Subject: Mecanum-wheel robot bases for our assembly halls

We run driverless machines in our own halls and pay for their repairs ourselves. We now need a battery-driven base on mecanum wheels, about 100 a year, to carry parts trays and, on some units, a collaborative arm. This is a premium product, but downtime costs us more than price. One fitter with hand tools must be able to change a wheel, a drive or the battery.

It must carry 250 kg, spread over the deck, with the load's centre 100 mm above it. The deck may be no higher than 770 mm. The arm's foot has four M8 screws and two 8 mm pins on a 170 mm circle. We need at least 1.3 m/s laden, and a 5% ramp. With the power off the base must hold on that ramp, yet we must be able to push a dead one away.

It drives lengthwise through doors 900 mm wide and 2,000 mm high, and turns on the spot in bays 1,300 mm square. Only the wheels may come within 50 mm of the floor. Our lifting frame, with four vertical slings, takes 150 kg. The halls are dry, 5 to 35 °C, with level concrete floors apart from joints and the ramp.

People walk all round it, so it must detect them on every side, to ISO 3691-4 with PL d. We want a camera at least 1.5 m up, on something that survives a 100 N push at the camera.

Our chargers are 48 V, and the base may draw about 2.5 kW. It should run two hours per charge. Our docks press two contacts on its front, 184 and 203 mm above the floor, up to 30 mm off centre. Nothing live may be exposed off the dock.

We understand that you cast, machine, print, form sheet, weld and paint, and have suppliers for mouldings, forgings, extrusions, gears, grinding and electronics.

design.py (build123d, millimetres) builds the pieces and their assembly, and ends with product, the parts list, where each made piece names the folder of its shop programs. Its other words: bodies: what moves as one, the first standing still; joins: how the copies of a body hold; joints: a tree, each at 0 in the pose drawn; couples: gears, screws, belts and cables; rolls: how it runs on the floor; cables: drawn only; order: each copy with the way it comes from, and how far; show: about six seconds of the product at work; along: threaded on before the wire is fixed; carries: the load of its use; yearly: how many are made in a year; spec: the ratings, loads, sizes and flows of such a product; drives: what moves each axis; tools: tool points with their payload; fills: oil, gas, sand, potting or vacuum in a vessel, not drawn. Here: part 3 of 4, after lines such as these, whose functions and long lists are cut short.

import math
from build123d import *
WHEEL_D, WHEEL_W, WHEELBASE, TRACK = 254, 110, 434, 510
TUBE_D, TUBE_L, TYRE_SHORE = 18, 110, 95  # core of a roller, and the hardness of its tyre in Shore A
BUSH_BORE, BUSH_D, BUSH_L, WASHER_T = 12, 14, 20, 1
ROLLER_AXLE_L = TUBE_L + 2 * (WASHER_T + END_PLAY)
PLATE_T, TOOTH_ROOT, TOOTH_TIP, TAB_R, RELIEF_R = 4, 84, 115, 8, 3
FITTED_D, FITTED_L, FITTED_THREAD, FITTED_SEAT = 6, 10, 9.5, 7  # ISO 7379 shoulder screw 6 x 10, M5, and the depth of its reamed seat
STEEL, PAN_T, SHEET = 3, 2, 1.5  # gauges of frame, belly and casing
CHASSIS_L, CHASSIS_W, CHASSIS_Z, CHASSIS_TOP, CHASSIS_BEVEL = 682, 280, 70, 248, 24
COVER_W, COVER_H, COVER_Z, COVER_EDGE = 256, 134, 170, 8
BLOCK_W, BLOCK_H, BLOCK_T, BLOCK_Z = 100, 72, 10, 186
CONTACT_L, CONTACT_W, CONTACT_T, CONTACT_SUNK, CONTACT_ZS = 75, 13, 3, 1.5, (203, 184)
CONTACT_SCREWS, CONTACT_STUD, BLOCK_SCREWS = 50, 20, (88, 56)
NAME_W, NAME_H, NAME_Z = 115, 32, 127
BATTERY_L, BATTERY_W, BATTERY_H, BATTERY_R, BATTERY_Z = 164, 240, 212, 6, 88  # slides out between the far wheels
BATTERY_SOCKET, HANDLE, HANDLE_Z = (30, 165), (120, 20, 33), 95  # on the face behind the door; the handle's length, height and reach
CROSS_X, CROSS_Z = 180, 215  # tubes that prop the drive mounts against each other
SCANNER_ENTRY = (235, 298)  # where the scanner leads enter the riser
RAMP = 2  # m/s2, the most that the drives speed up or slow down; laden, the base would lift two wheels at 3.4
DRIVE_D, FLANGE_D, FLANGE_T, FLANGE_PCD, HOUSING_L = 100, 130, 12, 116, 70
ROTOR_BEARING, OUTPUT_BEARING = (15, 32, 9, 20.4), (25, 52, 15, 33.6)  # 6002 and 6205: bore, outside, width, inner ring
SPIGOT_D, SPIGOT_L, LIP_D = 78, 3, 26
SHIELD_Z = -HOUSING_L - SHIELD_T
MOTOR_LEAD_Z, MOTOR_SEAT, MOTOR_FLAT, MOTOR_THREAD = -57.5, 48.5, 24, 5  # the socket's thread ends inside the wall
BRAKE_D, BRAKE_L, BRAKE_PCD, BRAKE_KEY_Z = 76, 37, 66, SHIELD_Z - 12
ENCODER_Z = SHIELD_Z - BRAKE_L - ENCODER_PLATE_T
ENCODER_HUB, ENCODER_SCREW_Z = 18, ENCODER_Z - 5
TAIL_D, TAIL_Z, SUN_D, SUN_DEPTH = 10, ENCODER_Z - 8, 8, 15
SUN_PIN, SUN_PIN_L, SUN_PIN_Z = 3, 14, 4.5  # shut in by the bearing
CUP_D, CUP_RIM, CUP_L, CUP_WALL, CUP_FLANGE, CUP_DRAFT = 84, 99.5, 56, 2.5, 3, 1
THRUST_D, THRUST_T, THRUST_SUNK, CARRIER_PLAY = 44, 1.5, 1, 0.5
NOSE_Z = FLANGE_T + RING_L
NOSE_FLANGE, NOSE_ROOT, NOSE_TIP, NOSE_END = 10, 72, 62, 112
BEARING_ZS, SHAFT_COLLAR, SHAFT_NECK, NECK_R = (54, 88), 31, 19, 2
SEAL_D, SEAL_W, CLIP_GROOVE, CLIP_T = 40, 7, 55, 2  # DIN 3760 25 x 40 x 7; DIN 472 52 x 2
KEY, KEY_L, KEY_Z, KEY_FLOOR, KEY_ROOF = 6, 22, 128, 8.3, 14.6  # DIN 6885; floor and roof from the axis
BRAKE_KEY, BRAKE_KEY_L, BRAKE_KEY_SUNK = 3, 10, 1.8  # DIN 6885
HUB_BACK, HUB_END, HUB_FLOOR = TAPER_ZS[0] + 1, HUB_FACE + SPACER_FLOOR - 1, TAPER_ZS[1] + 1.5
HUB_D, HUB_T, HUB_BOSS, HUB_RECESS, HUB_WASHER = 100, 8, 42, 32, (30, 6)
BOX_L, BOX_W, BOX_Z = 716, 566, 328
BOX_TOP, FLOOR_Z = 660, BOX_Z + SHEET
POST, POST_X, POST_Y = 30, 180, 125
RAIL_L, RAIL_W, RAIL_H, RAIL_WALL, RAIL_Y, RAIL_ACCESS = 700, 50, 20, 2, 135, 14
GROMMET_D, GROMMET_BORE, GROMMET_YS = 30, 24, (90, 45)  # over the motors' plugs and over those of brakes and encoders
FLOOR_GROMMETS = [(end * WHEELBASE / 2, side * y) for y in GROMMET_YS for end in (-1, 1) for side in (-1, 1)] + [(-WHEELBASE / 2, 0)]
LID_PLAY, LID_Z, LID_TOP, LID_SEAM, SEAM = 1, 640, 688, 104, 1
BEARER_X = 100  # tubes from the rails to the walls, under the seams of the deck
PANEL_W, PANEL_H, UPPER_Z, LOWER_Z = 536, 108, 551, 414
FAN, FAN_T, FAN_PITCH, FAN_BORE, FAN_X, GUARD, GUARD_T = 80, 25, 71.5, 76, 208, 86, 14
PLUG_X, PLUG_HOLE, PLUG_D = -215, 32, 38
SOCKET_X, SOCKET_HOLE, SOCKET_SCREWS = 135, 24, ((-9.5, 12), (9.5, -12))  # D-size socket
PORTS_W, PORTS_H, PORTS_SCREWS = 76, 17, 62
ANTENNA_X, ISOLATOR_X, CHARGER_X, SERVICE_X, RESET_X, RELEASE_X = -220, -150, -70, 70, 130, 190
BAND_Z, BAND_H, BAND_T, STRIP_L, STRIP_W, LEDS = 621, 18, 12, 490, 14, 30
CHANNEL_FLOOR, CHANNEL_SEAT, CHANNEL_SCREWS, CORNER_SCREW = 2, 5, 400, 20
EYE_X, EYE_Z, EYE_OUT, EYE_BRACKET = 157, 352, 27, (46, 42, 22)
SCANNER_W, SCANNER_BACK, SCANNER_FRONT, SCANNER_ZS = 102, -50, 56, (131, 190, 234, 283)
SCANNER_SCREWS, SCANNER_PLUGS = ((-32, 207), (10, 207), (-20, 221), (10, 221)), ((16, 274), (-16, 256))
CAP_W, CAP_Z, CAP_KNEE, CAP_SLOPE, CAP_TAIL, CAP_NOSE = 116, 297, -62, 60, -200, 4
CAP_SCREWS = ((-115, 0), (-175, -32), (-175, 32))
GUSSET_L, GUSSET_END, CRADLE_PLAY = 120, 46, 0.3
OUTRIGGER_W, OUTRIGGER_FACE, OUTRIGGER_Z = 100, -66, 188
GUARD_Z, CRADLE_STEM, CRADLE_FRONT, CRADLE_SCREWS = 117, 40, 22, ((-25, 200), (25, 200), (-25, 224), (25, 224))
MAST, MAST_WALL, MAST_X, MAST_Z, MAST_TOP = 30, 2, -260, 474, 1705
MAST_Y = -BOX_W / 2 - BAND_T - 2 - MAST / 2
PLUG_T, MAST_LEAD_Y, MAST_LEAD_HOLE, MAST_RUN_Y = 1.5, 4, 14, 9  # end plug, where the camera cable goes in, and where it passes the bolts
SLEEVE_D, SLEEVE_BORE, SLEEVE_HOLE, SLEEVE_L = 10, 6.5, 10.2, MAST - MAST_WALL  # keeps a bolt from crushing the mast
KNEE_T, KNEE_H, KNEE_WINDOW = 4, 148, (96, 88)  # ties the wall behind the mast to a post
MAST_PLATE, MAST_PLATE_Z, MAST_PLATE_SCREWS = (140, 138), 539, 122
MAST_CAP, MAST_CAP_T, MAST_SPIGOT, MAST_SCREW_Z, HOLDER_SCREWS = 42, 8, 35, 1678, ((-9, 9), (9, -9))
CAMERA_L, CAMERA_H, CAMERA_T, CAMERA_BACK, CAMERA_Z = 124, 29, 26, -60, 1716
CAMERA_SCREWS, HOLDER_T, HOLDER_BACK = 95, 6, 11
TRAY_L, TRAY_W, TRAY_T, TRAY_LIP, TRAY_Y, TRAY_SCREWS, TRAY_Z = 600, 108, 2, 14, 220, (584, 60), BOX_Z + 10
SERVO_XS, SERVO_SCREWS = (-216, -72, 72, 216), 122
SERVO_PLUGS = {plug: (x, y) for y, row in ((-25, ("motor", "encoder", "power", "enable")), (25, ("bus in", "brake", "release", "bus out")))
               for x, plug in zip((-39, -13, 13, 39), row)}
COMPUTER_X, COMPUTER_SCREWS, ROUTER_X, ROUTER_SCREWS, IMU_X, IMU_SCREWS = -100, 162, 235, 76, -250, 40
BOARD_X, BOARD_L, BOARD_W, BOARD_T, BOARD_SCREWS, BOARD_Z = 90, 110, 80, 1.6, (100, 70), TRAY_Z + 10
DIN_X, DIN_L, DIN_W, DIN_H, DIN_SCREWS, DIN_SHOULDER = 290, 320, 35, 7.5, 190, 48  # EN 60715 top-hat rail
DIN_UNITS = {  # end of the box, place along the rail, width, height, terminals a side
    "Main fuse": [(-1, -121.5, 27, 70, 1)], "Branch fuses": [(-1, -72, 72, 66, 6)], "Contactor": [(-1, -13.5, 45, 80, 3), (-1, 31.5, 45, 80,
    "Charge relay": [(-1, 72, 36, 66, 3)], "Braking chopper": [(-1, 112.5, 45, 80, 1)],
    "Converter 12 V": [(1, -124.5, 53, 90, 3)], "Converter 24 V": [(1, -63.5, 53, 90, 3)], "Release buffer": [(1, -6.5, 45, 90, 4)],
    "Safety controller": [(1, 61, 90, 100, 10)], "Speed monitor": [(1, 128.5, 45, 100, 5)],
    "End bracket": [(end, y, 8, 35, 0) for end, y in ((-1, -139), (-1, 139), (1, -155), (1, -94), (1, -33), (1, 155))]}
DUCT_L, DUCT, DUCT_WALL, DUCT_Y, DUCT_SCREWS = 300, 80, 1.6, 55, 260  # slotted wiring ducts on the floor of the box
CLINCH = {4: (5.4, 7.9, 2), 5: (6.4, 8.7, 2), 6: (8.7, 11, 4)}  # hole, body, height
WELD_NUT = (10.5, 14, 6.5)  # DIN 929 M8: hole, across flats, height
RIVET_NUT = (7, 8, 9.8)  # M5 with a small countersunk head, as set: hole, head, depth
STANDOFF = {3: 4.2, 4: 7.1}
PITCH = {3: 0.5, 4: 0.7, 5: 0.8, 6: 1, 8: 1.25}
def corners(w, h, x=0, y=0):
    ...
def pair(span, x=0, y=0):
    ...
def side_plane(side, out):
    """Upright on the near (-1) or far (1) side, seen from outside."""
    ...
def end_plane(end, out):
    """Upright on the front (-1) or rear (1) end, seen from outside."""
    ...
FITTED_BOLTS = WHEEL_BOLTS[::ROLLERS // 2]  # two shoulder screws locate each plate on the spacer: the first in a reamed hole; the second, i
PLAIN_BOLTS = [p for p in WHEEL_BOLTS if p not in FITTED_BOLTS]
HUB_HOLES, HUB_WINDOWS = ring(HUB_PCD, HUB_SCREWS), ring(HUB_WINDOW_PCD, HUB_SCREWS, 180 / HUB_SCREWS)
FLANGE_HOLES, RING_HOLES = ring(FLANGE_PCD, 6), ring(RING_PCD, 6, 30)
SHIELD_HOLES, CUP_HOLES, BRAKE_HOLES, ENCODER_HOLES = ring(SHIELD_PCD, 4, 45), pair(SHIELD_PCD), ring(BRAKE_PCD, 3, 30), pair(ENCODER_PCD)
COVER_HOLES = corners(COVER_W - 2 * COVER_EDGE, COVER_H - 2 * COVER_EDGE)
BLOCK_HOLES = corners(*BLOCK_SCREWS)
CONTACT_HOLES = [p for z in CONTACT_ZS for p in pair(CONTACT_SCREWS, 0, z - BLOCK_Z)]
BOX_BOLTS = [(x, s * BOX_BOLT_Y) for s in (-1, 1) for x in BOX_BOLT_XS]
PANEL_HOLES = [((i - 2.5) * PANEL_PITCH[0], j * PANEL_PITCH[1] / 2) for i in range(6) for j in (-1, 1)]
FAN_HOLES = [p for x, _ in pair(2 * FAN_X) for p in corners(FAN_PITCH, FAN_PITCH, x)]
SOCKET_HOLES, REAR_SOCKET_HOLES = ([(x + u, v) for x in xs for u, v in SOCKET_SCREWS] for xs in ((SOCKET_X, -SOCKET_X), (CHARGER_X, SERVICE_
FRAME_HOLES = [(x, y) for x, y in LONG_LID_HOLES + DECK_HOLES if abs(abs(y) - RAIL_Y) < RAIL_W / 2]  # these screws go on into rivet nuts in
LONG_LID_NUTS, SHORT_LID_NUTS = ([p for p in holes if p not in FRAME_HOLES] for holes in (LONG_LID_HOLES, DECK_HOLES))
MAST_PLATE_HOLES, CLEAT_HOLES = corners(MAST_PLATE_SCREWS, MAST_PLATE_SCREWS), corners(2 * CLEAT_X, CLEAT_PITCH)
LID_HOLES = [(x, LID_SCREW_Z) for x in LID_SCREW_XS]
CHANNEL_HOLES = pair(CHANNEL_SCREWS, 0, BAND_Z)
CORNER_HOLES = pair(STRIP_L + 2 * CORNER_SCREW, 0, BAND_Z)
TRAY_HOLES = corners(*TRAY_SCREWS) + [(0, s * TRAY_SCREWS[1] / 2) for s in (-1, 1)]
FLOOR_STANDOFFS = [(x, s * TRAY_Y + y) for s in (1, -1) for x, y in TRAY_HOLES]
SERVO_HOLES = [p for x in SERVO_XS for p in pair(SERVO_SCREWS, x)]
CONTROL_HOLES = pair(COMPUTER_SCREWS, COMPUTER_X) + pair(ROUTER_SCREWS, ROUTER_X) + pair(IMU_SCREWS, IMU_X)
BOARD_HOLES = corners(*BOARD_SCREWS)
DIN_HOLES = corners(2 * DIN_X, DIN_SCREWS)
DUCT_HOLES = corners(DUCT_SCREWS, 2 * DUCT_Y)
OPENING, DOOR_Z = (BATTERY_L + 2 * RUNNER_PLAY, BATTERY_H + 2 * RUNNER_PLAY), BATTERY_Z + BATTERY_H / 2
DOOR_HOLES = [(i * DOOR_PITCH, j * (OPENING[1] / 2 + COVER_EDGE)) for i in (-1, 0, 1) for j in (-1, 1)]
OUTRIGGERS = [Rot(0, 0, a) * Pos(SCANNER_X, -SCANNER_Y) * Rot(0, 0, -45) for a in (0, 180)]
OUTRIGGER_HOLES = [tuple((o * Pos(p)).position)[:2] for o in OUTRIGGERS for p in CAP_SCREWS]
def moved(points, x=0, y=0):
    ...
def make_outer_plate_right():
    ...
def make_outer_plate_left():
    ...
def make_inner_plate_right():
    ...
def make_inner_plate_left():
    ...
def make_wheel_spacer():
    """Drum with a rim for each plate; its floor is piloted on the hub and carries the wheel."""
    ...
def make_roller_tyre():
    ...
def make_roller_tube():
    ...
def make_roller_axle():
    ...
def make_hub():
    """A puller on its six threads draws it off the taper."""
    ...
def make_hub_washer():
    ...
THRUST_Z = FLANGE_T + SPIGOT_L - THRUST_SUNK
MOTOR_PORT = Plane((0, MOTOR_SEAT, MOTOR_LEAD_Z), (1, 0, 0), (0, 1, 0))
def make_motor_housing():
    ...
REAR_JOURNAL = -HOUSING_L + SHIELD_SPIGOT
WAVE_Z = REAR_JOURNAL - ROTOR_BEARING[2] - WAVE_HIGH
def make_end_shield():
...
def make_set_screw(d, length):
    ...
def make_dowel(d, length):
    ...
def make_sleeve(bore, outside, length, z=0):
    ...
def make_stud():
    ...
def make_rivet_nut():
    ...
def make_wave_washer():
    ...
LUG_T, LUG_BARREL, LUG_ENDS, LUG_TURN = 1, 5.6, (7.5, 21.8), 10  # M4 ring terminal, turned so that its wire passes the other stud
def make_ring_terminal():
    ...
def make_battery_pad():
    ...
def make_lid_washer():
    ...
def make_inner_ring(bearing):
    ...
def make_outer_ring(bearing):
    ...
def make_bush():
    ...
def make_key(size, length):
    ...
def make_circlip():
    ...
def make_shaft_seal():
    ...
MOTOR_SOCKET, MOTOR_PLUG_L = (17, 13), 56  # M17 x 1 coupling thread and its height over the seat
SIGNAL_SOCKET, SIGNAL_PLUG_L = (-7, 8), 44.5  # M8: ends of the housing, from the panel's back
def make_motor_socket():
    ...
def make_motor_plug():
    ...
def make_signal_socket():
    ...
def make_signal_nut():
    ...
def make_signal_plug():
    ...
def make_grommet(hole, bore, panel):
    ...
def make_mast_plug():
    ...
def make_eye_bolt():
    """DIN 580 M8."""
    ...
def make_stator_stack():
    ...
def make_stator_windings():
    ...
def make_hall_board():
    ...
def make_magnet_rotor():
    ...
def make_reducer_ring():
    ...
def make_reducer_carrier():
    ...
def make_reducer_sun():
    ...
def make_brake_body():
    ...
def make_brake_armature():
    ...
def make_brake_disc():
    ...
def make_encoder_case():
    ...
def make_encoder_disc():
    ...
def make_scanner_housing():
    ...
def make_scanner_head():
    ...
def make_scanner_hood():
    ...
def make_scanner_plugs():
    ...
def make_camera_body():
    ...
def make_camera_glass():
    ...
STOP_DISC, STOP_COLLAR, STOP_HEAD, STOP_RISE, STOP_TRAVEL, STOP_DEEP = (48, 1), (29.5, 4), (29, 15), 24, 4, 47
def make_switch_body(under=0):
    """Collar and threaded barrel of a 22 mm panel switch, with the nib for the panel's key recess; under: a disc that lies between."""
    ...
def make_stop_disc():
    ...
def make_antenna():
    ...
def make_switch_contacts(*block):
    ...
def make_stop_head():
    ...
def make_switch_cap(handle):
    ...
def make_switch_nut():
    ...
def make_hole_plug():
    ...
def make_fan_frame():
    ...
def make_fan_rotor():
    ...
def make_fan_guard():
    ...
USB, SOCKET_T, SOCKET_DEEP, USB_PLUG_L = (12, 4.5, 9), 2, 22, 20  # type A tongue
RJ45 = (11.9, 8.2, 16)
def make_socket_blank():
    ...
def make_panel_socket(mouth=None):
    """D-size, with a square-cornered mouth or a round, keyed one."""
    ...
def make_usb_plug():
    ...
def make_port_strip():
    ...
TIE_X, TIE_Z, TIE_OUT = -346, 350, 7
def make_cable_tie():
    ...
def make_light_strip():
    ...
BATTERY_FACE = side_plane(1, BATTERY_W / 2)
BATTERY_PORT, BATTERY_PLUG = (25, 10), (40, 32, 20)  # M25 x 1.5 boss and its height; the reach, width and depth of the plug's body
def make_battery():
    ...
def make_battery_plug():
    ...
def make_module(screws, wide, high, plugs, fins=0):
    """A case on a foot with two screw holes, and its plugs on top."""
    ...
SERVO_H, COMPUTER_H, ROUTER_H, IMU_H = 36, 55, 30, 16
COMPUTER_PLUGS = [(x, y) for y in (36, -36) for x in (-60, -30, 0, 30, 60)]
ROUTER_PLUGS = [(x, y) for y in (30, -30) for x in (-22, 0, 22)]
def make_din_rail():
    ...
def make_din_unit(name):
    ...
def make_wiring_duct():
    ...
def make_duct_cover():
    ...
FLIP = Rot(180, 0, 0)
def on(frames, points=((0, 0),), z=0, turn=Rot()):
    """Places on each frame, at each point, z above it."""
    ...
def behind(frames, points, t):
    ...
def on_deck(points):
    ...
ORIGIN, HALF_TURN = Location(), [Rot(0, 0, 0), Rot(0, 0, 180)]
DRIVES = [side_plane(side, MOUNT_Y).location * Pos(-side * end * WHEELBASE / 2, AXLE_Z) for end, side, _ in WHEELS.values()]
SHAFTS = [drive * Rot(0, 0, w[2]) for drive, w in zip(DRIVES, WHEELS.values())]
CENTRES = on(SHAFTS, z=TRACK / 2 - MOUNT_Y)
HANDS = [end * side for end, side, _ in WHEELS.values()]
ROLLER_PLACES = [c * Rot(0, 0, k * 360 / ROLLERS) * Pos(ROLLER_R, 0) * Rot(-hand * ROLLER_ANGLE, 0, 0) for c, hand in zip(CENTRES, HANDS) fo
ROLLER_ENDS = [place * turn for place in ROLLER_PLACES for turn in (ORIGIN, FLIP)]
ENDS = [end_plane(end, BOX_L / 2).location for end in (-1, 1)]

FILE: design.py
SIDES = [side_plane(side, BOX_W / 2).location for side in (-1, 1)]
FACES = ENDS + SIDES
PANELS = [ENDS[0] * Pos(0, UPPER_Z), ENDS[0] * Pos(0, LOWER_Z), ENDS[1] * Pos(0, UPPER_Z)]
COVERS = [end_plane(end, CHASSIS_L / 2).location * Pos(0, COVER_Z) for end in (-1, 1)]
BLOCK = COVERS[0] * Pos(0, BLOCK_Z - COVER_Z, SHEET)
FLOOR, DECK = Pos(0, 0, FLOOR_Z), Pos(0, 0, LID_TOP)
PACK, DOOR = Pos(0, (BATTERY_W - INNER_W) / 2, BATTERY_Z), side_plane(1, CHASSIS_W / 2).location * Pos(0, DOOR_Z)
PLATES = [c * turn * Pos(0, 0, WHEEL_W / 2) for c in CENTRES for turn in (ORIGIN, FLIP)]
SIGNALS = on([d * Pos(0, 0, SHIELD_Z) * CUP_ROOF.location for d in DRIVES], CUP_LEADS, -CUP_WALL)
TRAYS = [Pos(0, side * TRAY_Y, TRAY_Z + TRAY_T) for side in (1, -1)]
MAST_FOOT, MAST_AXIS = SIDES[0] * Pos(MAST_X, MAST_PLATE_Z), Pos(MAST_X, MAST_Y)
CAMERA = MAST_AXIS * end_plane(-1, -CAMERA_BACK).location * Pos(0, CAMERA_Z)
STOPS = on([PANELS[0], PANELS[2]], z=SHEET + STOP_DISC[1])
SWITCHES = on([PANELS[2]], [(x, 0) for x in (ISOLATOR_X, RESET_X, RELEASE_X, ANTENNA_X)], SHEET)
SOCKET_PLACES = on(PANELS[1:2], SOCKET_HOLES + pair(PORTS_SCREWS)) + on(PANELS[2:], REAR_SOCKET_HOLES)
EYES = on(SIDES, pair(2 * EYE_X, 0, EYE_Z))
EYE_SEATS = [eye * Pos(0, 0, EYE_OUT) * Rot(-90, 0, 0) * Rot(0, 0, 90) for eye in EYES]
BAND = on(FACES, [(0, BAND_Z)])
KEY_SEAT = Rot(0, 90, 0)
RAILS = on([DECK * turn for turn in HALF_TURN[::-1]], [(0, RAIL_Y)], -SHEET - RAIL_H / 2)
LUGS = [BLOCK * Pos(side * CONTACT_SCREWS / 2, z - BLOCK_Z, -NUTS[4][1]) * Rot(0, 0, 90 + 90 * side + LUG_TURN) * FLIP for side, z in zip((-1, 1), CONTACT_ZS)]
OUTRIGGER_BACKS = [o * Plane.YZ.offset(OUTRIGGER_FACE).location for o in OUTRIGGERS]

# Self-clinching nuts: size, the copy that they are pressed into, places
CLINCH_NUTS = [
    (4, "Box tub-1", behind(SIDES, CHANNEL_HOLES + CORNER_HOLES + LID_HOLES, SHEET) + behind([FLOOR], DUCT_HOLES + DIN_HOLES, SHEET)),
    (4, "Front wall-1", behind(ENDS[:1], CHANNEL_HOLES + CORNER_HOLES, SHEET) + behind(PANELS[:2], PANEL_HOLES, SHEET)),
    (4, "Rear wall-1", behind(ENDS[1:], CHANNEL_HOLES + CORNER_HOLES, SHEET) + behind(PANELS[2:], PANEL_HOLES, SHEET)),
    (4, "Servo tray-1", behind(TRAYS[:1], SERVO_HOLES, TRAY_T)),
    (4, "Control tray-1", behind(TRAYS[1:], CONTROL_HOLES, TRAY_T)),
    (4, "Belly pan-1", behind(COVERS, COVER_HOLES, PAN_T)),
    (4, "Chassis door side-1", behind([DOOR], DOOR_HOLES, STEEL)),
    (5, "Mast knee-1", behind(SIDES[:1], KNEE_HOLES, SHEET + KNEE_T)),
    *[(5, f"Outrigger-{k + 1}", behind([back], CRADLE_SCREWS, STEEL)) for k, back in enumerate(OUTRIGGER_BACKS)],
    (5, "Long lid-1", behind([DECK], LONG_LID_NUTS, SHEET)),
    (5, "Short lid-1", behind([DECK], SHORT_LID_NUTS, SHEET)),
    *[(6, f"Cap plate-{k + 1}", behind([o * Pos(0, 0, BOX_Z)], CAP_SCREWS, STEEL)) for k, o in enumerate(OUTRIGGERS)]]

AT = {
    # lower chassis
    "Belly pan": [ORIGIN], "Chassis side": HALF_TURN[:1], "Chassis door side": HALF_TURN[1:], "Chassis nose": HALF_TURN, "Drive mount": DRIVES,
    "Cross member": on([side_plane(1, -INNER_W / 2).location], pair(2 * CROSS_X, 0, CROSS_Z)),
    "Weld nut": behind([turn * Pos(0, 0, BOX_Z) for turn in HALF_TURN], BOX_BOLTS[:4], STEEL),
    "Front cover": COVERS[:1], "Rear cover": COVERS[1:], "Cover screw": on(COVERS, COVER_HOLES, SHEET),
    "Name plate": on(COVERS[:1], [(0, NAME_Z - COVER_Z)], SHEET), "Charge block": [BLOCK], "Block screw": behind([BLOCK], BLOCK_HOLES, SHEET),
    "Contact strip": on([BLOCK], [(0, z - BLOCK_Z) for z in CONTACT_ZS], BLOCK_T - CONTACT_SUNK),
    "Contact stud": on([BLOCK], CONTACT_HOLES, BLOCK_T - CONTACT_SUNK + CONTACT_T, FLIP), "Contact nut": behind([BLOCK], CONTACT_HOLES, 0) + on(LUGS, z=LUG_T),
    "Ring terminal": LUGS,
    "Battery runner": [Pos(-side * OPENING[0] / 2, 0, z) * Rot(0, turn, 0) for side, z, turn in
                       ((1, BATTERY_Z, 0), (-1, BATTERY_Z, -90), (-1, DOOR_Z + OPENING[1] / 2, 180), (1, DOOR_Z + OPENING[1] / 2, 90))],
    "Battery": [PACK], "Battery plug": on([PACK * BATTERY_FACE.location], [BATTERY_SOCKET]),
    "Battery door": [DOOR], "Battery pad": on([DOOR], [(0, BATTERY_Z + HANDLE_Z - DOOR_Z)]), "Door screw": on([DOOR], DOOR_HOLES, SHEET),
    "Side grommet": on([side_plane(side, CHASSIS_W / 2).location for side in (-1, 1)], [SCANNER_ENTRY]),
    # drives
    **dict.fromkeys(("Motor housing", "Stator stack", "Stator windings", "Hall board", "Magnet rotor", "Rotor shaft", "End shield", "Brake body", "Brake armature", "Brake disc",
                     "Encoder case", "Encoder disc", "Reducer ring", "Reducer sun", "Bearing nose"), DRIVES),
    **dict.fromkeys(("Reducer carrier", "Output shaft", "Hub"), SHAFTS),
    **dict.fromkeys(("Rotor bearing inner ring", "Rotor bearing outer ring"), [d * Pos(0, 0, z) for d in DRIVES for z in (0, REAR_JOURNAL - ROTOR_BEARING[2])]),
    **dict.fromkeys(("Output bearing inner ring", "Output bearing outer ring"), [d * Pos(0, 0, z) for d in DRIVES for z in BEARING_ZS]),
    "Sun pin": on(DRIVES, [(-SUN_PIN_L / 2, 0)], SUN_PIN_Z, KEY_SEAT), "Thrust washer": on(DRIVES, z=THRUST_Z), "Circlip": on(DRIVES, z=BEARING_ZS[0] - CLIP_T), "Shaft seal": on(DRIVES, z=NOSE_END, turn=FLIP),
    "Hub key": on(SHAFTS, [(KEY_FLOOR, 0)], KEY_Z, KEY_SEAT),
    "Brake key": on(DRIVES, [(0, BRAKE_KEY_SUNK - TAIL_D / 2)], BRAKE_KEY_Z, Rot(0, 0, -90) * KEY_SEAT),
    "Encoder plate": on(DRIVES, z=ENCODER_Z), "Brake screw": on(DRIVES, BRAKE_HOLES, ENCODER_Z, FLIP), "Encoder screw": on(DRIVES, ENCODER_HOLES, ENCODER_Z - 3, FLIP),
    "Encoder set screw": on(DRIVES, [(0, ENCODER_HUB / 2)], ENCODER_SCREW_Z, Rot(-90, 0, 0)),
    "Wave washer": on(DRIVES, z=WAVE_Z), "Shield screw": on(DRIVES, SHIELD_HOLES, SHIELD_Z, FLIP),
    "Drive cover": on(DRIVES, z=SHIELD_Z), "Drive cover screw": on(DRIVES, CUP_HOLES, SHIELD_Z - CUP_FLANGE, FLIP),
    "Reducer screw": on(DRIVES, RING_HOLES, NOSE_Z + NOSE_FLANGE), "Flange screw": on(DRIVES, FLANGE_HOLES, FLANGE_T),
    **dict.fromkeys(("Motor socket", "Motor plug"), [d * MOTOR_PORT.location for d in DRIVES]),
    "Signal socket": SIGNALS, "Signal nut": on(SIGNALS, z=CUP_WALL), "Signal plug": SIGNALS,
    "Hub washer": on(SHAFTS, z=HUB_FLOOR), "Hub end screw": on(SHAFTS, z=HUB_FLOOR + HUB_WASHER[1]),
    # wheels
    **{f"{plate} plate {name}": [c * turn * Pos(0, 0, WHEEL_W / 2) for c, h in zip(CENTRES, HANDS) if h == hand]
       for plate, turn in (("Outer", ORIGIN), ("Inner", FLIP)) for name, hand in (("right", 1), ("left", -1))},
    "Wheel spacer": CENTRES, "Wheel bolt": on(PLATES, PLAIN_BOLTS), "Fitted bolt": on(PLATES, FITTED_BOLTS, -FITTED_L),
    "Wheel screw": on(CENTRES, HUB_HOLES, WHEEL_W / 2),
    **dict.fromkeys(("Roller tyre", "Roller tube", "Roller axle"), ROLLER_PLACES),
    **dict.fromkeys(("Roller bush", "Roller washer"), on(ROLLER_ENDS, z=TUBE_L / 2)), "Roller screw": on(ROLLER_ENDS, z=ROLLER_AXLE_L / 2 + PLATE_T - FITTED_L),
    # box, lid and deck
    "Box tub": [ORIGIN], "Front wall": ENDS[:1], "Rear wall": ENDS[1:], "Post": on([FLOOR], corners(2 * POST_X, 2 * POST_Y)),
    "Deck rail": RAILS, "Rivet nut": on(RAILS, RAIL_NUTS, RAIL_H / 2), "Arm plate": [DECK],
    "Deck bearer": on(RAILS, pair(2 * BEARER_X, 0, (RAIL_W + BEARER_L) / 2), turn=Rot(0, 0, 90)),
    "Mast knee": [ORIGIN], "Floor gusset": [FLOOR * turn for turn in HALF_TURN], "Eye doubler": on([FLOOR * turn for turn in HALF_TURN], pair(2 * EYE_X, 0, SHEET - BOX_W / 2)),
    "Eye bracket": EYES, "Eye bolt": EYE_SEATS, "Eye nut": behind(EYE_SEATS, [(0, 0)], STEEL),
    "Box bolt": on([FLOOR], BOX_BOLTS), "Floor grommet": on([FLOOR], FLOOR_GROMMETS),
    "Long lid": [ORIGIN], "Short lid": [ORIGIN], "Lid washer": on(SIDES, LID_HOLES), "Lid screw": on(SIDES, LID_HOLES, SHEET + LID_PLAY),
    "Deck plate": [DECK * turn for turn in HALF_TURN], "Deck cover": [DECK], "Deck screw": on_deck(LONG_LID_NUTS + SHORT_LID_NUTS), "Frame screw": on_deck(FRAME_HOLES),
    **{f"Clinch nut M{d}": [p for size, _, places in CLINCH_NUTS if size == d for p in places] for d in CLINCH},
    # panels and light band
    "Stop panel": PANELS[:1], "Fan panel": PANELS[1:2], "Switch panel": PANELS[2:], "Panel screw": on(PANELS, PANEL_HOLES, SHEET),
    **dict.fromkeys(("Stop button body", "Stop button contacts", "Stop button head"), STOPS), "Stop disc": on(STOPS, z=-STOP_DISC[1]),
    **dict.fromkeys(("Isolator body", "Isolator contacts", "Isolator handle"), SWITCHES[:1]),
    **dict.fromkeys(("Reset button body", "Reset button contacts", "Reset button cap"), SWITCHES[1:2]),
    **dict.fromkeys(("Release button body", "Release button contacts", "Release button cap"), SWITCHES[2:3]), "Antenna": SWITCHES[3:],
    "Switch nut": behind(STOPS, [(0, 0)], SHEET + STOP_DISC[1]) + behind(SWITCHES, [(0, 0)], SHEET),
    "Hole plug": on(PANELS[:1], [(PLUG_X, 0)], SHEET),
    **dict.fromkeys(("Fan frame", "Fan rotor"), on(PANELS[1:2], pair(2 * FAN_X), -FAN_T)),
    "Fan guard": on(PANELS[1:2], pair(2 * FAN_X), SHEET), "Fan screw": behind(PANELS[1:2], FAN_HOLES, FAN_T),
    "USB socket": on(PANELS[1:2], [(SOCKET_X, 0)], SHEET), "Socket blank": on(PANELS[1:2], [(-SOCKET_X, 0)], SHEET), "Port strip": on(PANELS[1:2], z=SHEET),
    "Charger socket": on(PANELS[2:], [(CHARGER_X, 0)], SHEET), "Service socket": on(PANELS[2:], [(SERVICE_X, 0)], SHEET),
    "Socket screw": on(SOCKET_PLACES, z=SHEET + SOCKET_T), "Socket nut": on(SOCKET_PLACES, turn=FLIP),
    "USB plug": on(PANELS[1:2], [(SOCKET_X, 0)], SHEET + SOCKET_T), "Cable tie": on(SIDES[:1], [(TIE_X, TIE_Z)]),
    "Light channel": BAND, "Channel screw": on(FACES, CHANNEL_HOLES, CHANNEL_FLOOR), "Light strip": on(BAND, z=CHANNEL_SEAT),
    "Light corner": [turn * Pos(0, 0, BAND_Z) * flip * Pos(BOX_L / 2, BOX_W / 2) for turn in HALF_TURN for flip in (ORIGIN, FLIP)],
    "Corner screw": on(FACES, CORNER_HOLES, CHANNEL_SEAT),
    # scanners and mast
    **dict.fromkeys(("Cap plate", "Outrigger", "Scanner cradle", "Scanner housing", "Scanner head", "Scanner plugs"), OUTRIGGERS), "Scanner hood": on(OUTRIGGERS, [(CAP_NOSE, 0)]),
    "Outrigger screw": on([FLOOR], OUTRIGGER_HOLES, STEEL), "Cradle screw": on(OUTRIGGER_BACKS, CRADLE_SCREWS, STEEL),
    "Scanner screw": [o * side_plane(side, SCANNER_W / 2 + STEEL + CRADLE_PLAY).location * Pos(-side * x, z) for o in OUTRIGGERS for side in (-1, 1) for x, z in SCANNER_SCREWS],
    "Mast plate": [MAST_FOOT], "Mast plate screw": on([MAST_FOOT], MAST_PLATE_HOLES, STEEL),
    "Mast cleat": [MAST_FOOT * Pos(0, 0, STEEL) * turn for turn in HALF_TURN], "Cleat screw": on([MAST_FOOT], CLEAT_HOLES, 2 * STEEL),
    "Mast": [MAST_AXIS], "Mast bolt": on([MAST_AXIS * end_plane(-1, MAST / 2 + STEEL).location], [(0, z) for z in MAST_BOLT_ZS]),
    "Mast nut": on([MAST_AXIS * end_plane(1, MAST / 2 + STEEL).location], [(0, z) for z in MAST_BOLT_ZS]),
    "Mast sleeve": on([MAST_AXIS * end_plane(1, MAST / 2 - SLEEVE_L).location], [(0, z) for z in MAST_BOLT_ZS]),
    "Mast plug": on([MAST_AXIS], z=MAST_Z, turn=FLIP), "Mast grommet": on([MAST_AXIS], [(0, MAST_LEAD_Y)], MAST_Z - PLUG_T, FLIP),
    "Mast cap": on([MAST_AXIS], z=MAST_TOP), "Mast cap screw": on([MAST_AXIS * face(-1, MAST / 2).location for face in (end_plane, side_plane)], [(0, MAST_SCREW_Z)]),
    "Camera holder": on([MAST_AXIS], z=HOLDER_Z), "Holder screw": on([MAST_AXIS], HOLDER_SCREWS, HOLDER_Z + HOLDER_T),
    "Camera body": [CAMERA], "Camera glass": [CAMERA], "Camera screw": behind([CAMERA], pair(CAMERA_SCREWS), HOLDER_T),
    # electronics
    "Tray standoff": on([FLOOR], FLOOR_STANDOFFS, -SHEET), "Servo tray": on(TRAYS[:1], z=-TRAY_T), "Control tray": on(TRAYS[1:], z=-TRAY_T), "Tray screw": on(TRAYS, TRAY_HOLES),
    "Servo drive": on(TRAYS[:1], [(x, 0) for x in SERVO_XS]), "Computer": on(TRAYS[1:], [(COMPUTER_X, 0)]), "Router": on(TRAYS[1:], [(ROUTER_X, 0)]),
    "Inertial sensor": on(TRAYS[1:], [(IMU_X, 0)]), "Module screw": on(TRAYS[:1], SERVO_HOLES, 4) + on(TRAYS[1:], CONTROL_HOLES, 4),
    "Board standoff": on(TRAYS[1:], moved(BOARD_HOLES, BOARD_X), -TRAY_T), "Light board": [Pos(BOARD_X, -TRAY_Y, BOARD_Z)],
    "Board screw": on([Pos(BOARD_X, -TRAY_Y, BOARD_Z)], BOARD_HOLES, BOARD_T),
    **dict.fromkeys(("Wiring duct", "Duct cover"), on([FLOOR], [(0, -DUCT_Y), (0, DUCT_Y)])), "Duct screw": on([FLOOR], DUCT_HOLES, DUCT_WALL),
    "DIN rail": on([FLOOR], pair(2 * DIN_X)), "Rail screw": on([FLOOR], DIN_HOLES, 1),
    **{name: on([FLOOR], [(end * DIN_X, y) for end, y, *_ in units]) for name, units in DIN_UNITS.items()},
}

# Screws that clamp metal to metal are fitted with medium threadlocker, the wheel bolts at 5 N m; those that touch a plastic piece are fitted dry.
SCREWS = {  # standard, thread, length, finish
    "Cover screw": ("ISO7380", 4, 8, "blackened steel"), "Block screw": ("ISO4762", 4, 10, "zinc steel"), "Door screw": ("ISO7380", 4, 8, "blackened steel"),
    "Brake screw": ("ISO4762", 4, 50, "blackened steel"), "Encoder screw": ("ISO7380", 3, 6, "zinc steel"), "Shield screw": ("ISO4762", 4, 20, "blackened steel"),
    "Reducer screw": ("ISO4762", 5, 50, "blackened steel"), "Flange screw": ("ISO4762", 6, 20, "blackened steel"), "Hub end screw": ("ISO4762", 8, 20, "zinc steel"),
    "Wheel bolt": ("ISO4762", 5, 16, "zinc steel"), "Wheel screw": ("ISO4762", 5, 20, "zinc steel"),
    "Box bolt": ("ISO4762", 8, 12, "zinc steel"), "Duct screw": ("ISO7380", 4, 8, "zinc steel"), "Lid screw": ("ISO7380", 4, 8, "blackened steel"),
    "Deck screw": ("ISO7380", 5, 8, "stainless steel"), "Panel screw": ("ISO7380", 4, 6, "stainless steel"), "Fan screw": ("ISO4762", 4, 35, "zinc steel"),
    "Socket screw": ("ISO7380", 3, 8, "stainless steel"), "Channel screw": ("ISO7380", 4, 8, "zinc steel"), "Corner screw": ("ISO7380", 4, 10, "blackened steel"),
    "Outrigger screw": ("ISO7380", 6, 12, "zinc steel"), "Cradle screw": ("ISO7380", 5, 10, "blackened steel"), "Scanner screw": ("ISO7380", 5, 10, "stainless steel"),
    "Mast plate screw": ("ISO7380", 5, 12, "stainless steel"), "Cleat screw": ("ISO4762", 5, 16, "blackened steel"), "Mast bolt": ("ISO4762", 6, 45, "blackened steel"),
    "Mast cap screw": ("ISO7380", 5, 8, "stainless steel"), "Holder screw": ("ISO4762", 4, 16, "blackened steel"), "Camera screw": ("ISO4762", 4, 10, "blackened steel"),
    "Tray screw": ("ISO7380", 4, 8, "zinc steel"), "Module screw": ("ISO4762", 4, 10, "zinc steel"), "Board screw": ("ISO7380", 3, 8, "zinc steel"),
    "Rail screw": ("ISO7380", 4, 6, "zinc steel"), "Frame screw": ("ISO7380", 5, 16, "stainless steel"), "Drive cover screw": ("ISO4762", 4, 10, "blackened steel")}


def make_screw(name):
    standard, d, length, _ = SCREWS[name]
    return (make_button_screw if standard == "ISO7380" else make_cap_screw)(d, length)


def placed(name, piece):
    return [Part(piece.wrapped.Moved(place.wrapped)) for place in AT[name]]


if __name__ == "__main__":
    assembly = Compound(children=[
        *placed("Belly pan", make_belly_pan()),  # Belly pan
        *placed("Chassis side", make_chassis_side()),  # Chassis side
        *placed("Chassis door side", make_chassis_door_side()),  # Chassis door side
        *placed("Chassis nose", make_chassis_nose()),  # Chassis nose
        *placed("Drive mount", make_drive_mount()),  # Drive mount
        *placed("Cross member", make_cross_member()),  # Cross member
        *placed("Front cover", make_front_cover()),  # Front cover
        *placed("Rear cover", make_rear_cover()),  # Rear cover
        *placed("Cover screw", make_screw("Cover screw")),  # Cover screw
        *placed("Name plate", make_name_plate()),  # Name plate
        *placed("Charge block", make_charge_block()),  # Charge block
        *placed("Block screw", make_screw("Block screw")),  # Block screw
        *placed("Contact strip", make_contact_strip()),  # Contact strip
        *placed("Contact stud", make_stud()),  # Contact stud
        *placed("Contact nut", make_nut(4)),  # Contact nut
        *placed("Ring terminal", make_ring_terminal()),  # Ring terminal
        *placed("Battery runner", make_battery_runner()),  # Battery runner
        *placed("Battery", make_battery()),  # Battery
        *placed("Battery plug", make_battery_plug()),  # Battery plug
        *placed("Battery door", make_battery_door()),  # Battery door
        *placed("Battery pad", make_battery_pad()),  # Battery pad
        *placed("Door screw", make_screw("Door screw")),  # Door screw
        *placed("Side grommet", make_grommet(20, 15, STEEL)),  # Side grommet
        *placed("Motor housing", make_motor_housing()),  # Motor housing
        *placed("Stator stack", make_stator_stack()),  # Stator stack
        *placed("Stator windings", make_stator_windings()),  # Stator windings
        *placed("Hall board", make_hall_board()),  # Hall board
        *placed("Magnet rotor", make_magnet_rotor()),  # Magnet rotor
        *placed("Rotor shaft", make_rotor_shaft()),  # Rotor shaft
        *placed("End shield", make_end_shield()),  # End shield
        *placed("Wave washer", make_wave_washer()),  # Wave washer
        *placed("Brake body", make_brake_body()),  # Brake body
        *placed("Brake armature", make_brake_armature()),  # Brake armature
        *placed("Brake disc", make_brake_disc()),  # Brake disc
        *placed("Encoder case", make_encoder_case()),  # Encoder case
        *placed("Encoder disc", make_encoder_disc()),  # Encoder disc
        *placed("Reducer ring", make_reducer_ring()),  # Reducer ring
        *placed("Reducer sun", make_reducer_sun()),  # Reducer sun
        *placed("Bearing nose", make_bearing_nose()),  # Bearing nose
        *placed("Reducer carrier", make_reducer_carrier()),  # Reducer carrier
        *placed("Output shaft", make_output_shaft()),  # Output shaft
        *placed("Hub", make_hub()),  # Hub
        *placed("Rotor bearing inner ring", make_inner_ring(ROTOR_BEARING)),  # Rotor bearing inner ring
        *placed("Rotor bearing outer ring", make_outer_ring(ROTOR_BEARING)),  # Rotor bearing outer ring
        *placed("Output bearing inner ring", make_inner_ring(OUTPUT_BEARING)),  # Output bearing inner ring
        *placed("Output bearing outer ring", make_outer_ring(OUTPUT_BEARING)),  # Output bearing outer ring
        *placed("Sun pin", make_dowel(SUN_PIN, SUN_PIN_L)),  # Sun pin
        *placed("Thrust washer", make_sleeve(LIP_D, THRUST_D, THRUST_T)),  # Thrust washer
        *placed("Circlip", make_circlip()),  # Circlip
        *placed("Shaft seal", make_shaft_seal()),  # Shaft seal
        *placed("Hub key", make_key(KEY, KEY_L)),  # Hub key
        *placed("Brake key", make_key(BRAKE_KEY, BRAKE_KEY_L)),  # Brake key
        *placed("Encoder plate", make_encoder_plate()),  # Encoder plate
        *placed("Brake screw", make_screw("Brake screw")),  # Brake screw
        *placed("Encoder screw", make_screw("Encoder screw")),  # Encoder screw
        *placed("Encoder set screw", make_set_screw(3, 4)),  # Encoder set screw
        *placed("Drive cover", make_drive_cover()),  # Drive cover
        *placed("Drive cover screw", make_screw("Drive cover screw")),  # Drive cover screw
        *placed("Shield screw", make_screw("Shield screw")),  # Shield screw
        *placed("Reducer screw", make_screw("Reducer screw")),  # Reducer screw
        *placed("Flange screw", make_screw("Flange screw")),  # Flange screw
        *placed("Motor socket", make_motor_socket()),  # Motor socket
        *placed("Motor plug", make_motor_plug()),  # Motor plug
        *placed("Signal socket", make_signal_socket()),  # Signal socket
        *placed("Signal nut", make_signal_nut()),  # Signal nut
        *placed("Signal plug", make_signal_plug()),  # Signal plug
        *placed("Hub washer", make_hub_washer()),  # Hub washer
        *placed("Hub end screw", make_screw("Hub end screw")),  # Hub end screw
        *placed("Outer plate right", make_outer_plate_right()),  # Outer plate right
        *placed("Outer plate left", make_outer_plate_left()),  # Outer plate left
        *placed("Inner plate right", make_inner_plate_right()),  # Inner plate right
        *placed("Inner plate left", make_inner_plate_left()),  # Inner plate left
        *placed("Wheel spacer", make_wheel_spacer()),  # Wheel spacer
        *placed("Wheel bolt", make_screw("Wheel bolt")),  # Wheel bolt
        *placed("Fitted bolt", make_fitted_screw()),  # Fitted bolt
        *placed("Wheel screw", make_screw("Wheel screw")),  # Wheel screw
        *placed("Roller tyre", make_roller_tyre()),  # Roller tyre
        *placed("Roller tube", make_roller_tube()),  # Roller tube
        *placed("Roller axle", make_roller_axle()),  # Roller axle
        *placed("Roller bush", make_bush()),  # Roller bush
        *placed("Roller washer", make_sleeve(BUSH_BORE + 0.2, 2 * TAB_R, WASHER_T)),  # Roller washer
        *placed("Roller screw", make_fitted_screw()),  # Roller screw
        *placed("Box tub", make_box_tub()),  # Box tub
        *placed("Front wall", make_front_wall()),  # Front wall
        *placed("Rear wall", make_rear_wall()),  # Rear wall
        *placed("Post", make_post()),  # Post
        *placed("Deck rail", make_deck_rail()),  # Deck rail
        *placed("Rivet nut", make_rivet_nut()),  # Rivet nut
        *placed("Arm plate", make_arm_plate()),  # Arm plate
        *placed("Deck bearer", make_deck_bearer()),  # Deck bearer
        *placed("Mast knee", make_mast_knee()),  # Mast knee
        *placed("Floor gusset", make_floor_gusset()),  # Floor gusset
        *placed("Eye doubler", make_eye_doubler()),  # Eye doubler
        *placed("Eye bracket", make_eye_bracket()),  # Eye bracket
        *placed("Eye bolt", make_eye_bolt()),  # Eye bolt
        *placed("Eye nut", make_nut(8, 2.4)),  # Eye nut
        *placed("Box bolt", make_screw("Box bolt")),  # Box bolt
        *placed("Floor grommet", make_grommet(GROMMET_D, GROMMET_BORE, SHEET)),  # Floor grommet
        *placed("Long lid", make_long_lid()),  # Long lid
        *placed("Short lid", make_short_lid()),  # Short lid
        *placed("Lid washer", make_lid_washer()),  # Lid washer
        *placed("Lid screw", make_screw("Lid screw")),  # Lid screw
        *placed("Deck plate", make_deck_plate()),  # Deck plate
        *placed("Deck cover", make_deck_cover()),  # Deck cover
        *placed("Deck screw", make_screw("Deck screw")),  # Deck screw
        *placed("Frame screw", make_screw("Frame screw")),  # Frame screw
        *placed("Clinch nut M4", make_clinch_nut(4)),  # Clinch nut M4
        *placed("Clinch nut M5", make_clinch_nut(5)),  # Clinch nut M5
        *placed("Clinch nut M6", make_clinch_nut(6)),  # Clinch nut M6
        *placed("Weld nut", make_weld_nut()),  # Weld nut
        *placed("Stop panel", make_stop_panel()),  # Stop panel

        *placed("Fan panel", make_fan_panel()),  # Fan panel
        *placed("Switch panel", make_switch_panel()),  # Switch panel
        *placed("Panel screw", make_screw("Panel screw")),  # Panel screw
        *placed("Stop button body", make_switch_body(STOP_DISC[1])),  # Stop button body
        *placed("Stop button contacts", make_switch_contacts(30, 38)),  # Stop button contacts
        *placed("Stop button head", make_stop_head()),  # Stop button head
        *placed("Stop disc", make_stop_disc()),  # Stop disc
        *placed("Isolator body", make_switch_body()),  # Isolator body
        *placed("Isolator contacts", make_switch_contacts(52, 60)),  # Isolator contacts
        *placed("Isolator handle", make_switch_cap(True)),  # Isolator handle
        *placed("Reset button body", make_switch_body()),  # Reset button body
        *placed("Reset button contacts", make_switch_contacts(30, 38)),  # Reset button contacts
        *placed("Reset button cap", make_switch_cap(False)),  # Reset button cap
        *placed("Release button body", make_switch_body()),  # Release button body
        *placed("Release button contacts", make_switch_contacts(30, 38)),  # Release button contacts
        *placed("Release button cap", make_switch_cap(False)),  # Release button cap
        *placed("Antenna", make_antenna()),  # Antenna
        *placed("Switch nut", make_switch_nut()),  # Switch nut
        *placed("Hole plug", make_hole_plug()),  # Hole plug
        *placed("Fan frame", make_fan_frame()),  # Fan frame
        *placed("Fan rotor", make_fan_rotor()),  # Fan rotor
        *placed("Fan guard", make_fan_guard()),  # Fan guard
        *placed("Fan screw", make_screw("Fan screw")),  # Fan screw
        *placed("USB socket", make_panel_socket(USB)),  # USB socket
        *placed("Charger socket", make_panel_socket()),  # Charger socket
        *placed("Service socket", make_panel_socket(RJ45)),  # Service socket
        *placed("Socket blank", make_socket_blank()),  # Socket blank
        *placed("Port strip", make_port_strip()),  # Port strip
        *placed("Socket screw", make_screw("Socket screw")),  # Socket screw
        *placed("Socket nut", make_nut(3)),  # Socket nut
        *placed("USB plug", make_usb_plug()),  # USB plug
        *placed("Cable tie", make_cable_tie()),  # Cable tie
        *placed("Light channel", make_light_channel()),  # Light channel
        *placed("Channel screw", make_screw("Channel screw")),  # Channel screw
        *placed("Light strip", make_light_strip()),  # Light strip
        *placed("Light corner", make_light_corner()),  # Light corner
        *placed("Corner screw", make_screw("Corner screw")),  # Corner screw
        *placed("Cap plate", make_cap_plate()),  # Cap plate
        *placed("Outrigger", make_outrigger()),  # Outrigger
        *placed("Scanner cradle", make_scanner_cradle()),  # Scanner cradle
        *placed("Scanner housing", make_scanner_housing()),  # Scanner housing
        *placed("Scanner head", make_scanner_head()),  # Scanner head
        *placed("Scanner plugs", make_scanner_plugs()),  # Scanner plugs
        *placed("Scanner hood", make_scanner_hood()),  # Scanner hood
        *placed("Outrigger screw", make_screw("Outrigger screw")),  # Outrigger screw
        *placed("Cradle screw", make_screw("Cradle screw")),  # Cradle screw
        *placed("Scanner screw", make_screw("Scanner screw")),  # Scanner screw
        *placed("Mast plate", make_mast_plate()),  # Mast plate
        *placed("Mast plate screw", make_screw("Mast plate screw")),  # Mast plate screw
        *placed("Mast cleat", make_mast_cleat()),  # Mast cleat
        *placed("Cleat screw", make_screw("Cleat screw")),  # Cleat screw
        *placed("Mast", make_mast()),  # Mast
        *placed("Mast sleeve", make_mast_sleeve()),  # Mast sleeve
        *placed("Mast bolt", make_screw("Mast bolt")),  # Mast bolt
        *placed("Mast nut", make_nut(6, 1.8)),  # Mast nut
        *placed("Mast plug", make_mast_plug()),  # Mast plug
        *placed("Mast grommet", make_grommet(MAST_LEAD_HOLE, 5.5, PLUG_T)),  # Mast grommet
        *placed("Mast cap", make_mast_cap()),  # Mast cap
        *placed("Mast cap screw", make_screw("Mast cap screw")),  # Mast cap screw
        *placed("Camera holder", make_camera_holder()),  # Camera holder
        *placed("Holder screw", make_screw("Holder screw")),  # Holder screw
        *placed("Camera body", make_camera_body()),  # Camera body
        *placed("Camera glass", make_camera_glass()),  # Camera glass
        *placed("Camera screw", make_screw("Camera screw")),  # Camera screw
        *placed("Tray standoff", make_sleeve(4, STANDOFF[4], TRAY_Z - BOX_Z)),  # Tray standoff
        *placed("Servo tray", make_servo_tray()),  # Servo tray
        *placed("Control tray", make_control_tray()),  # Control tray
        *placed("Tray screw", make_screw("Tray screw")),  # Tray screw
        *placed("Servo drive", make_module(SERVO_SCREWS, 89, SERVO_H, SERVO_PLUGS.values(), 5)),  # Servo drive
        *placed("Computer", make_module(COMPUTER_SCREWS, 100, COMPUTER_H, COMPUTER_PLUGS, 9)),  # Computer
        *placed("Router", make_module(ROUTER_SCREWS, 95, ROUTER_H, ROUTER_PLUGS)),  # Router
        *placed("Inertial sensor", make_module(IMU_SCREWS, 30, IMU_H, [(0, 0)])),  # Inertial sensor
        *placed("Module screw", make_screw("Module screw")),  # Module screw
        *placed("Board standoff", make_sleeve(3, STANDOFF[3], BOARD_Z - TRAY_Z)),  # Board standoff
        *placed("Light board", make_light_board()),  # Light board
        *placed("Board screw", make_screw("Board screw")),  # Board screw
        *placed("Wiring duct", make_wiring_duct()),  # Wiring duct
        *placed("Duct cover", make_duct_cover()),  # Duct cover
        *placed("Duct screw", make_screw("Duct screw")),  # Duct screw
        *placed("DIN rail", make_din_rail()),  # DIN rail
        *placed("Rail screw", make_screw("Rail screw")),  # Rail screw
        *placed("Main fuse", make_din_unit("Main fuse")),  # Main fuse
        *placed("Branch fuses", make_din_unit("Branch fuses")),  # Branch fuses
        *placed("Contactor", make_din_unit("Contactor")),  # Contactor
        *placed("Charge relay", make_din_unit("Charge relay")),  # Charge relay
        *placed("Safety controller", make_din_unit("Safety controller")),  # Safety controller
        *placed("Converter 24 V", make_din_unit("Converter 24 V")),  # Converter 24 V
        *placed("Converter 12 V", make_din_unit("Converter 12 V")),  # Converter 12 V
        *placed("Braking chopper", make_din_unit("Braking chopper")),  # Braking chopper
        *placed("Release buffer", make_din_unit("Release buffer")),  # Release buffer
        *placed("Speed monitor", make_din_unit("Speed monitor")),  # Speed monitor
        *placed("End bracket", make_din_unit("End bracket")),  # End bracket
    ])


# ---------------------------------------------------------------- pieces

BLACK = "#1a1b1e paint"
MADE = {  # material, finish
    **dict.fromkeys(("Belly pan", "Chassis side", "Chassis door side", "Chassis nose", "Drive mount", "Eye bracket", "Cap plate", "Outrigger", "Scanner cradle", "Mast plate", "Mast cleat"), ("mild steel S235", BLACK)),
    **dict.fromkeys(("Box tub", "Cross member", "Battery runner", "Mast knee", "Floor gusset", "Eye doubler"), ("mild steel S235", BLACK)),
    **dict.fromkeys(("Front cover", "Rear cover", "Battery door", "Front wall", "Rear wall"), ("steel DC01", BLACK)),
    "Encoder plate": ("mild steel S235", "zinc steel"),
    **dict.fromkeys(("Outer plate right", "Outer plate left", "Inner plate right", "Inner plate left", "Hub washer"), ("structural steel S355", "zinc steel")),
    **dict.fromkeys(("Name plate", "Stop panel", "Fan panel", "Switch panel", "Deck cover"), ("stainless steel 304", "stainless steel")),
    **dict.fromkeys(("Motor housing", "End shield", "Bearing nose", "Wheel spacer", "Mast cap"), ("aluminium 6061-T6", "black anodised aluminium")),
    **dict.fromkeys(("Deck plate", "Roller tube", "Mast sleeve"), ("aluminium 6061-T6", "aluminium")), **dict.fromkeys(("Long lid", "Short lid"), ("aluminium 5052-H32", BLACK)),
    **dict.fromkeys(("Servo tray", "Control tray"), ("aluminium 5052-H32", "aluminium")),
    **dict.fromkeys(("Mast", "Light channel"), ("aluminium 6063-T6", BLACK)),
    **dict.fromkeys(("Rotor shaft", "Output shaft", "Roller axle"), ("steel C45", "steel")), "Hub": ("steel C45", "zinc steel"),
    **dict.fromkeys(("Post", "Deck rail", "Deck bearer", "Arm plate"), ("mild steel S235", BLACK)),
    **dict.fromkeys(("Light corner", "Camera holder"), ("PA12", "black plastic")), "Drive cover": ("PC-ABS V0", "black plastic"),
    "Charge block": ("acetal (POM)", "black plastic"), "Contact strip": ("copper", "copper"), "Light board": ("FR4", "green"),
    "Roller tyre": ("rubber NR", "black rubber")}  # compounded to TYRE_SHORE


def thread(d, start, end, male=False, pitch=None):
    return {"male": male, "d": d, "pitch": pitch or PITCH[d], "from": list(start), "to": list(end)}


def threads(d, points, z0, z1):
    return [thread(d, (x, y, z0), (x, y, z1)) for x, y in points]


def bought(name, material, finish, grams, **more):
    return {"bought": name, "material": material, "finish": finish, "grams": grams, **more}


MOTOR = "frameless torque motor 85 x 40, bore 51, 48 V 500 W, 4.2 N m, Hall sensors"
REDUCER = "planetary reducer set 100 mm, 10:1, 45 N m rated, 90 N m peak, splined carrier"
BRAKE = "spring-applied motor brake, 2 N m, coil 24 V 20 W, keyed hub for a 10 mm shaft"
ENCODER = "safety kit encoder, sine and cosine, 1024 lines, 5 V, PL d, bore 10"
SCANNER = "safety laser scanner 270 deg with switched fields, 24 V 6 W"
DEPTH_CAMERA = "stereo depth camera, USB 5 V 3 W"
STOP = "emergency stop button 22 mm, 29 mm head, twist release, 2 NC"
ISOLATOR = "rotary isolator switch 22 mm, 2 pole, 60 V DC 80 A"
RESET = "push button 22 mm, 1 NO, 24 V"
RELEASE = "push button 22 mm, 1 NO, 24 V, spring return, yellow"
AXIAL_FAN = "axial fan 80 x 80 x 25, ribbed frame, 12 V 2.4 W, 64 m3/h"
BARREL = [thread(22, (0, 0, -13), (0, 0, -0.5), True, 1.5)]
FITTED = bought("shoulder screw 6 x 10, M5, ISO 7379, 12.9, zinc flake ISO 10683, f9 over the coat", "alloy steel 12.9", "zinc flake steel", 5.9,
                threads=[thread(5, (0, 0, -FITTED_NECK[1]), (0, 0, -FITTED_THREAD), True)])

BOUGHT = {
    **{name: {"bought": f"{standard} M{d}x{length}", "finish": finish} for name, (standard, d, length, finish) in SCREWS.items()},
    **{f"Clinch nut M{d}": {"bought": f"CLINCH M{d}"} for d in (4, 5, 6)},
    "Weld nut": bought("hexagon weld nut DIN 929 M8, unplated", "mild steel S235", "steel", 6, threads=threads(8, [(0, 0)], WELD_NUT[2], -0.9)),
    "Rivet nut": bought("blind rivet nut M5, small countersunk head, sheet 0.5-3, steel", "zinc steel", "zinc steel", 1.6, set=True, threads=threads(5, [(0, 0)], 5.5 - RIVET_NUT[2], -RIVET_NUT[2])),
    "Sun pin": bought("hardened dowel pin 3 m6 x 14, steel, ISO 8734", "hardened steel, 60 HRC", "ground steel", 0.8),
    "Wave washer": bought("wave spring washer for a 32 mm bearing seat, 31.6 x 26.4 x 0.4, 50 N", "spring steel", "bright steel", 0.7, flexible=True),
    "Ring terminal": bought("insulated ring lug for an M4 stud and 4 to 6 mm2 wire", "copper, tinned", "tin", 1.7),
    "Lid washer": bought("self-adhesive spacer washer 4.3 x 14 x 1, bevelled rim", "pa66", "black plastic", 0.15),
    "Battery pad": bought("self-adhesive EPDM foam tape 20 x 6, 100 long", "foam", "black foam", 2),
    "Tray standoff": {"bought": "STANDOFF M4x10"}, "Board standoff": {"bought": "STANDOFF M3x10"}, "Contact stud": {"bought": f"STUD M4x{CONTACT_STUD}", "finish": "copper"},
    "Contact nut": {"bought": "ISO4032 M4"}, "Socket nut": {"bought": "ISO4032 M3"},
    "Fitted bolt": FITTED, "Roller screw": FITTED, "Mast nut": {"bought": "ISO7040 M6", "finish": "blackened steel"}, "Eye nut": {"bought": "ISO7040 M8"},
    "Eye bolt": bought("eye bolt DIN580 M8, 140 kg, steel C15E, zinc-plated", "forged steel C15E", "zinc steel", 47, threads=[thread(8, (0, 0, -13), (0, 0, 0), True)]),
    # The bearings are sealed on both sides and greased for life.
    "Rotor bearing inner ring": {"bought": "BEARING 6002"}, "Rotor bearing outer ring": {"bought": "BEARING 6002"},
    "Output bearing inner ring": {"bought": "BEARING 6205"}, "Output bearing outer ring": {"bought": "BEARING 6205"},
    "Roller bush": bought("wrapped composite bush 12 x 14 x 20", "mild steel strip with sintered bronze and PTFE lining", "tin-plated steel", 6.1),
    "Roller washer": bought("dry thrust washer 12 x 16 x 1", "pa66, glass-filled, with PTFE", "grey plastic", 0.12),
    "Thrust washer": bought("composite thrust washer ISO 6525 26 x 44 x 1.5", "mild steel strip with sintered bronze and PTFE lining", "tin-plated steel", 10),
    "Circlip": bought("bore circlip DIN 472 52 x 2, groove 55 x 2.15", "spring steel", "blackened spring steel", 8),
    "Shaft seal": bought("rotary shaft seal 25 x 40 x 7, type AS, nbr", "rubber", "black rubber", 11),
    "Hub key": bought("parallel key DIN6885 A 6 x 6 x 22, steel C45", "steel C45", "bright steel", 5.8),
    "Brake key": bought("parallel key DIN6885 A 3 x 3 x 10, steel C45", "steel C45", "bright steel", 0.7),
    "Motor socket": bought("keyed motor socket M17, 3 + PE + 5 pins, 20 A, screw-in M16 x 1.5 x 5", "zinc die casting", "nickel", 20,
                           threads=[thread(16, (0, 0, -MOTOR_THREAD), (0, 0, 0), True, 1.5), thread(MOTOR_SOCKET[0], (0, 0, 4), (0, 0, MOTOR_SOCKET[1]), True, 1)]),
    "Motor plug": bought("keyed motor plug M17, 3 + PE + 5 pins, 20 A, of the motor's cable", "zinc die casting", "nickel", 50,
                         threads=[thread(MOTOR_SOCKET[0], (0, 0, 5), (0, 0, MOTOR_SOCKET[1]), pitch=1)]),
    "Signal socket": bought("keyed socket M8, rear mount, with flying leads, 30 V: 4 pins for a brake, 8 for an encoder", "brass, nickel plated", "nickel", 5,
                            threads=[thread(10, (0, 0, 0), (0, 0, SIGNAL_SOCKET[1]), True, 0.75), thread(8, (0, 0, 1), (0, 0, SIGNAL_SOCKET[1]), pitch=1)]),
    "Signal nut": bought("thin panel nut M10 x 0.75, 12 across flats", "brass, nickel plated", "nickel", 1, threads=[thread(10, (0, 0, 0), (0, 0, 2.5), pitch=0.75)]),
    "Signal plug": bought("keyed plug M8, straight, 30 V, of a brake's or an encoder's cable", "pa66", "black plastic", 6, threads=[thread(8, (0, 0, 1.5), (0, 0, SIGNAL_SOCKET[1]), True, 1)]),
    "Side grommet": bought("rubber grommet for a 20 mm hole, 20 x 15, 3 mm panel", "rubber", "black rubber", 2.4, flexible=True),
    "Floor grommet": bought("rubber grommet for a 30 mm hole, 30 x 24, 1.5 mm panel", "rubber", "black rubber", 4, flexible=True),
    "Mast grommet": bought("slit rubber grommet for a 14 mm hole, 14 x 5.5, 1.5 mm panel", "rubber", "black rubber", 1.3, flexible=True),
    "Mast plug": bought("end plug with a 14 mm cable hole, for tube 30 x 30 x 2", "ldpe", "black plastic", 2),
    "Stator stack": bought(MOTOR, "laminated silicon steel", "steel", 635), "Stator windings": bought(MOTOR, "copper, potted", "copper", 120),
    "Hall board": bought(MOTOR, "glass-epoxy board", "green", 4), "Magnet rotor": bought(MOTOR, "steel ring with neodymium magnets", "nickel", 310),
    "Reducer ring": bought(REDUCER, "nitrided steel", "blackened steel", 720), "Reducer carrier": bought(REDUCER, "case-hardened steel", "steel", 480),
    "Reducer sun": bought(REDUCER, "case-hardened steel", "steel", 16),
    "Brake body": bought(BRAKE, "mild steel S235", "zinc steel", 638), "Brake armature": bought(BRAKE, "mild steel S235", "nitrided grey steel", 126),
    "Brake disc": bought(BRAKE, "steel hub, aluminium disc with linings", "black linings", 53),
    "Encoder case": bought(ENCODER, "pbt", "black plastic", 8),
    "Encoder disc": bought(ENCODER, "aluminium", "aluminium", 4,
                           threads=[thread(3, (0, ENCODER_HUB / 2, ENCODER_SCREW_Z), (0, TAIL_D / 2, ENCODER_SCREW_Z))]),
    "Encoder set screw": {"bought": "ISO4026 M3x4"},
    "Battery": bought("LiFePO4 battery pack 48 V 30 Ah with handle, keyed socket, protection board, thermistor and CAN gauge", "cells in an aluminium case", "#24406e paint", 16000,
                      threads=[thread(BATTERY_PORT[0], *[tuple(BATTERY_FACE.from_local_coords((*BATTERY_SOCKET, z))) for z in (0, BATTERY_PORT[1])], True, 1.5)]),
    "Battery plug": bought("keyed, touch-proof angled plug with a screw collar, 2 poles 60 V 100 A and 4 signal pins", "pa66", "orange plastic", 90,
                           threads=[thread(BATTERY_PORT[0], (0, 0, 1), (0, 0, BATTERY_PORT[1]), pitch=1.5)]),
    "Scanner housing": bought(SCANNER, "aluminium die casting", "#f2c900 paint", 560),
    "Scanner head": bought(SCANNER, "aluminium die casting", BLACK, 400,
                           threads=[thread(5, (x, s * SCANNER_W / 2, z), (x, s * (SCANNER_W / 2 - 8.5), z)) for s in (-1, 1) for x, z in SCANNER_SCREWS]),
    "Scanner hood": bought(SCANNER, "polycarbonate", "#0b0b0d plastic", 140), "Scanner plugs": bought(SCANNER, "pbt", "dark grey plastic", 100),
    "Camera body": bought(DEPTH_CAMERA, "aluminium", "aluminium", 108, threads=threads(4, pair(CAMERA_SCREWS), 0, 5.5)),
    "Camera glass": bought(DEPTH_CAMERA, "glass", "#0b0b0d plastic", 8),
    "Stop button body": bought(STOP, "pa6", "red plastic", 12, threads=BARREL), "Stop button contacts": bought(STOP, "pa6", "grey plastic", 28),
    "Stop button head": bought(STOP, "pa6", "red plastic", 9), "Stop disc": bought("emergency stop legend disc 48 mm", "pvc", "yellow plastic", 2),
    "Isolator body": bought(ISOLATOR, "pa6", "black plastic", 12, threads=BARREL), "Isolator contacts": bought(ISOLATOR, "pa6", "grey plastic", 170),
    "Isolator handle": bought(ISOLATOR, "pa6", "red plastic", 10),
    "Reset button body": bought(RESET, "pa6", "black plastic", 12, threads=BARREL), "Reset button contacts": bought(RESET, "pa6", "grey plastic", 20),
    "Reset button cap": bought(RESET, "pa6", "blue plastic", 2),
    "Release button body": bought(RELEASE, "pa6", "black plastic", 12, threads=BARREL), "Release button contacts": bought(RELEASE, "pa6", "grey plastic", 20),
    "Release button cap": bought(RELEASE, "pa6", "yellow plastic", 2),
    "Antenna": bought("puck antenna 2.4 and 5 GHz for a 22 mm hole, with coaxial lead", "abs", "black plastic", 40, threads=BARREL),
    "Charger socket": bought("keyed, touch-proof charger socket, D-size, 2 poles 60 V 20 A and 2 pilot pins", "pa66", "blue plastic", 20),
    "Service socket": bought("RJ45 feed-through socket, D-size", "zinc die casting", "nickel", 25),
    "Switch nut": bought("fixing ring M22 x 1.5", "pa6", "grey plastic", 4, threads=[thread(22, (0, 0, 0), (0, 0, 6), pitch=1.5)]),
    "Hole plug": bought("hole plug 32 mm, flat head 38, panel 0.8 to 3.2", "pa66", "black plastic", 3),
    "Fan frame": bought(AXIAL_FAN, "pbt, glass-filled", "black plastic", 46), "Fan rotor": bought(AXIAL_FAN, "pbt, glass-filled", "dark grey plastic", 30),
    "Fan guard": bought("finger guard for an 80 mm fan", "pa66", "black plastic", 35, threads=threads(4, corners(FAN_PITCH, FAN_PITCH), 0, 9.5)),
    "USB socket": bought("USB 3 feed-through socket, D-size", "zinc die casting", "nickel", 25), "Socket blank": bought("blanking plate, D-size", "steel", "nickel", 12),
    "Port strip": bought("panel port strip, three USB sockets", "abs", "black plastic", 18), "USB plug": bought("USB A plug of the camera cable", "pvc", "black plastic", 6),
    "Cable tie": bought("self-adhesive cable tie mount with tie", "pa66", "white plastic", 1),
    "Light strip": bought("RGB LED light strip in silicone, 12 V 7 W, 490 mm, lead with moulded boot and plug", "silicone", "#19f06e plastic", 55),
    "Servo drive": bought(f"servo drive 48 V, 12 A, 25 A peak, CAN, ramps held to {RAMP} m/s2, quick stop, safe torque off, brake output with release input", "aluminium", "#30343a paint", 480),
    "Computer": bought("fanless computer 12 V 45 W with CAN port", "aluminium", "aluminium", 1100),
    "Router": bought("wireless router 12 V 6 W", "aluminium", "grey paint", 260), "Inertial sensor": bought("inertial sensor, USB 5 V", "aluminium", "orange paint", 25),
    "DIN rail": bought("top-hat rail EN 60715 35 x 7.5, 320 long", "galvanised steel", "zinc steel", 110),
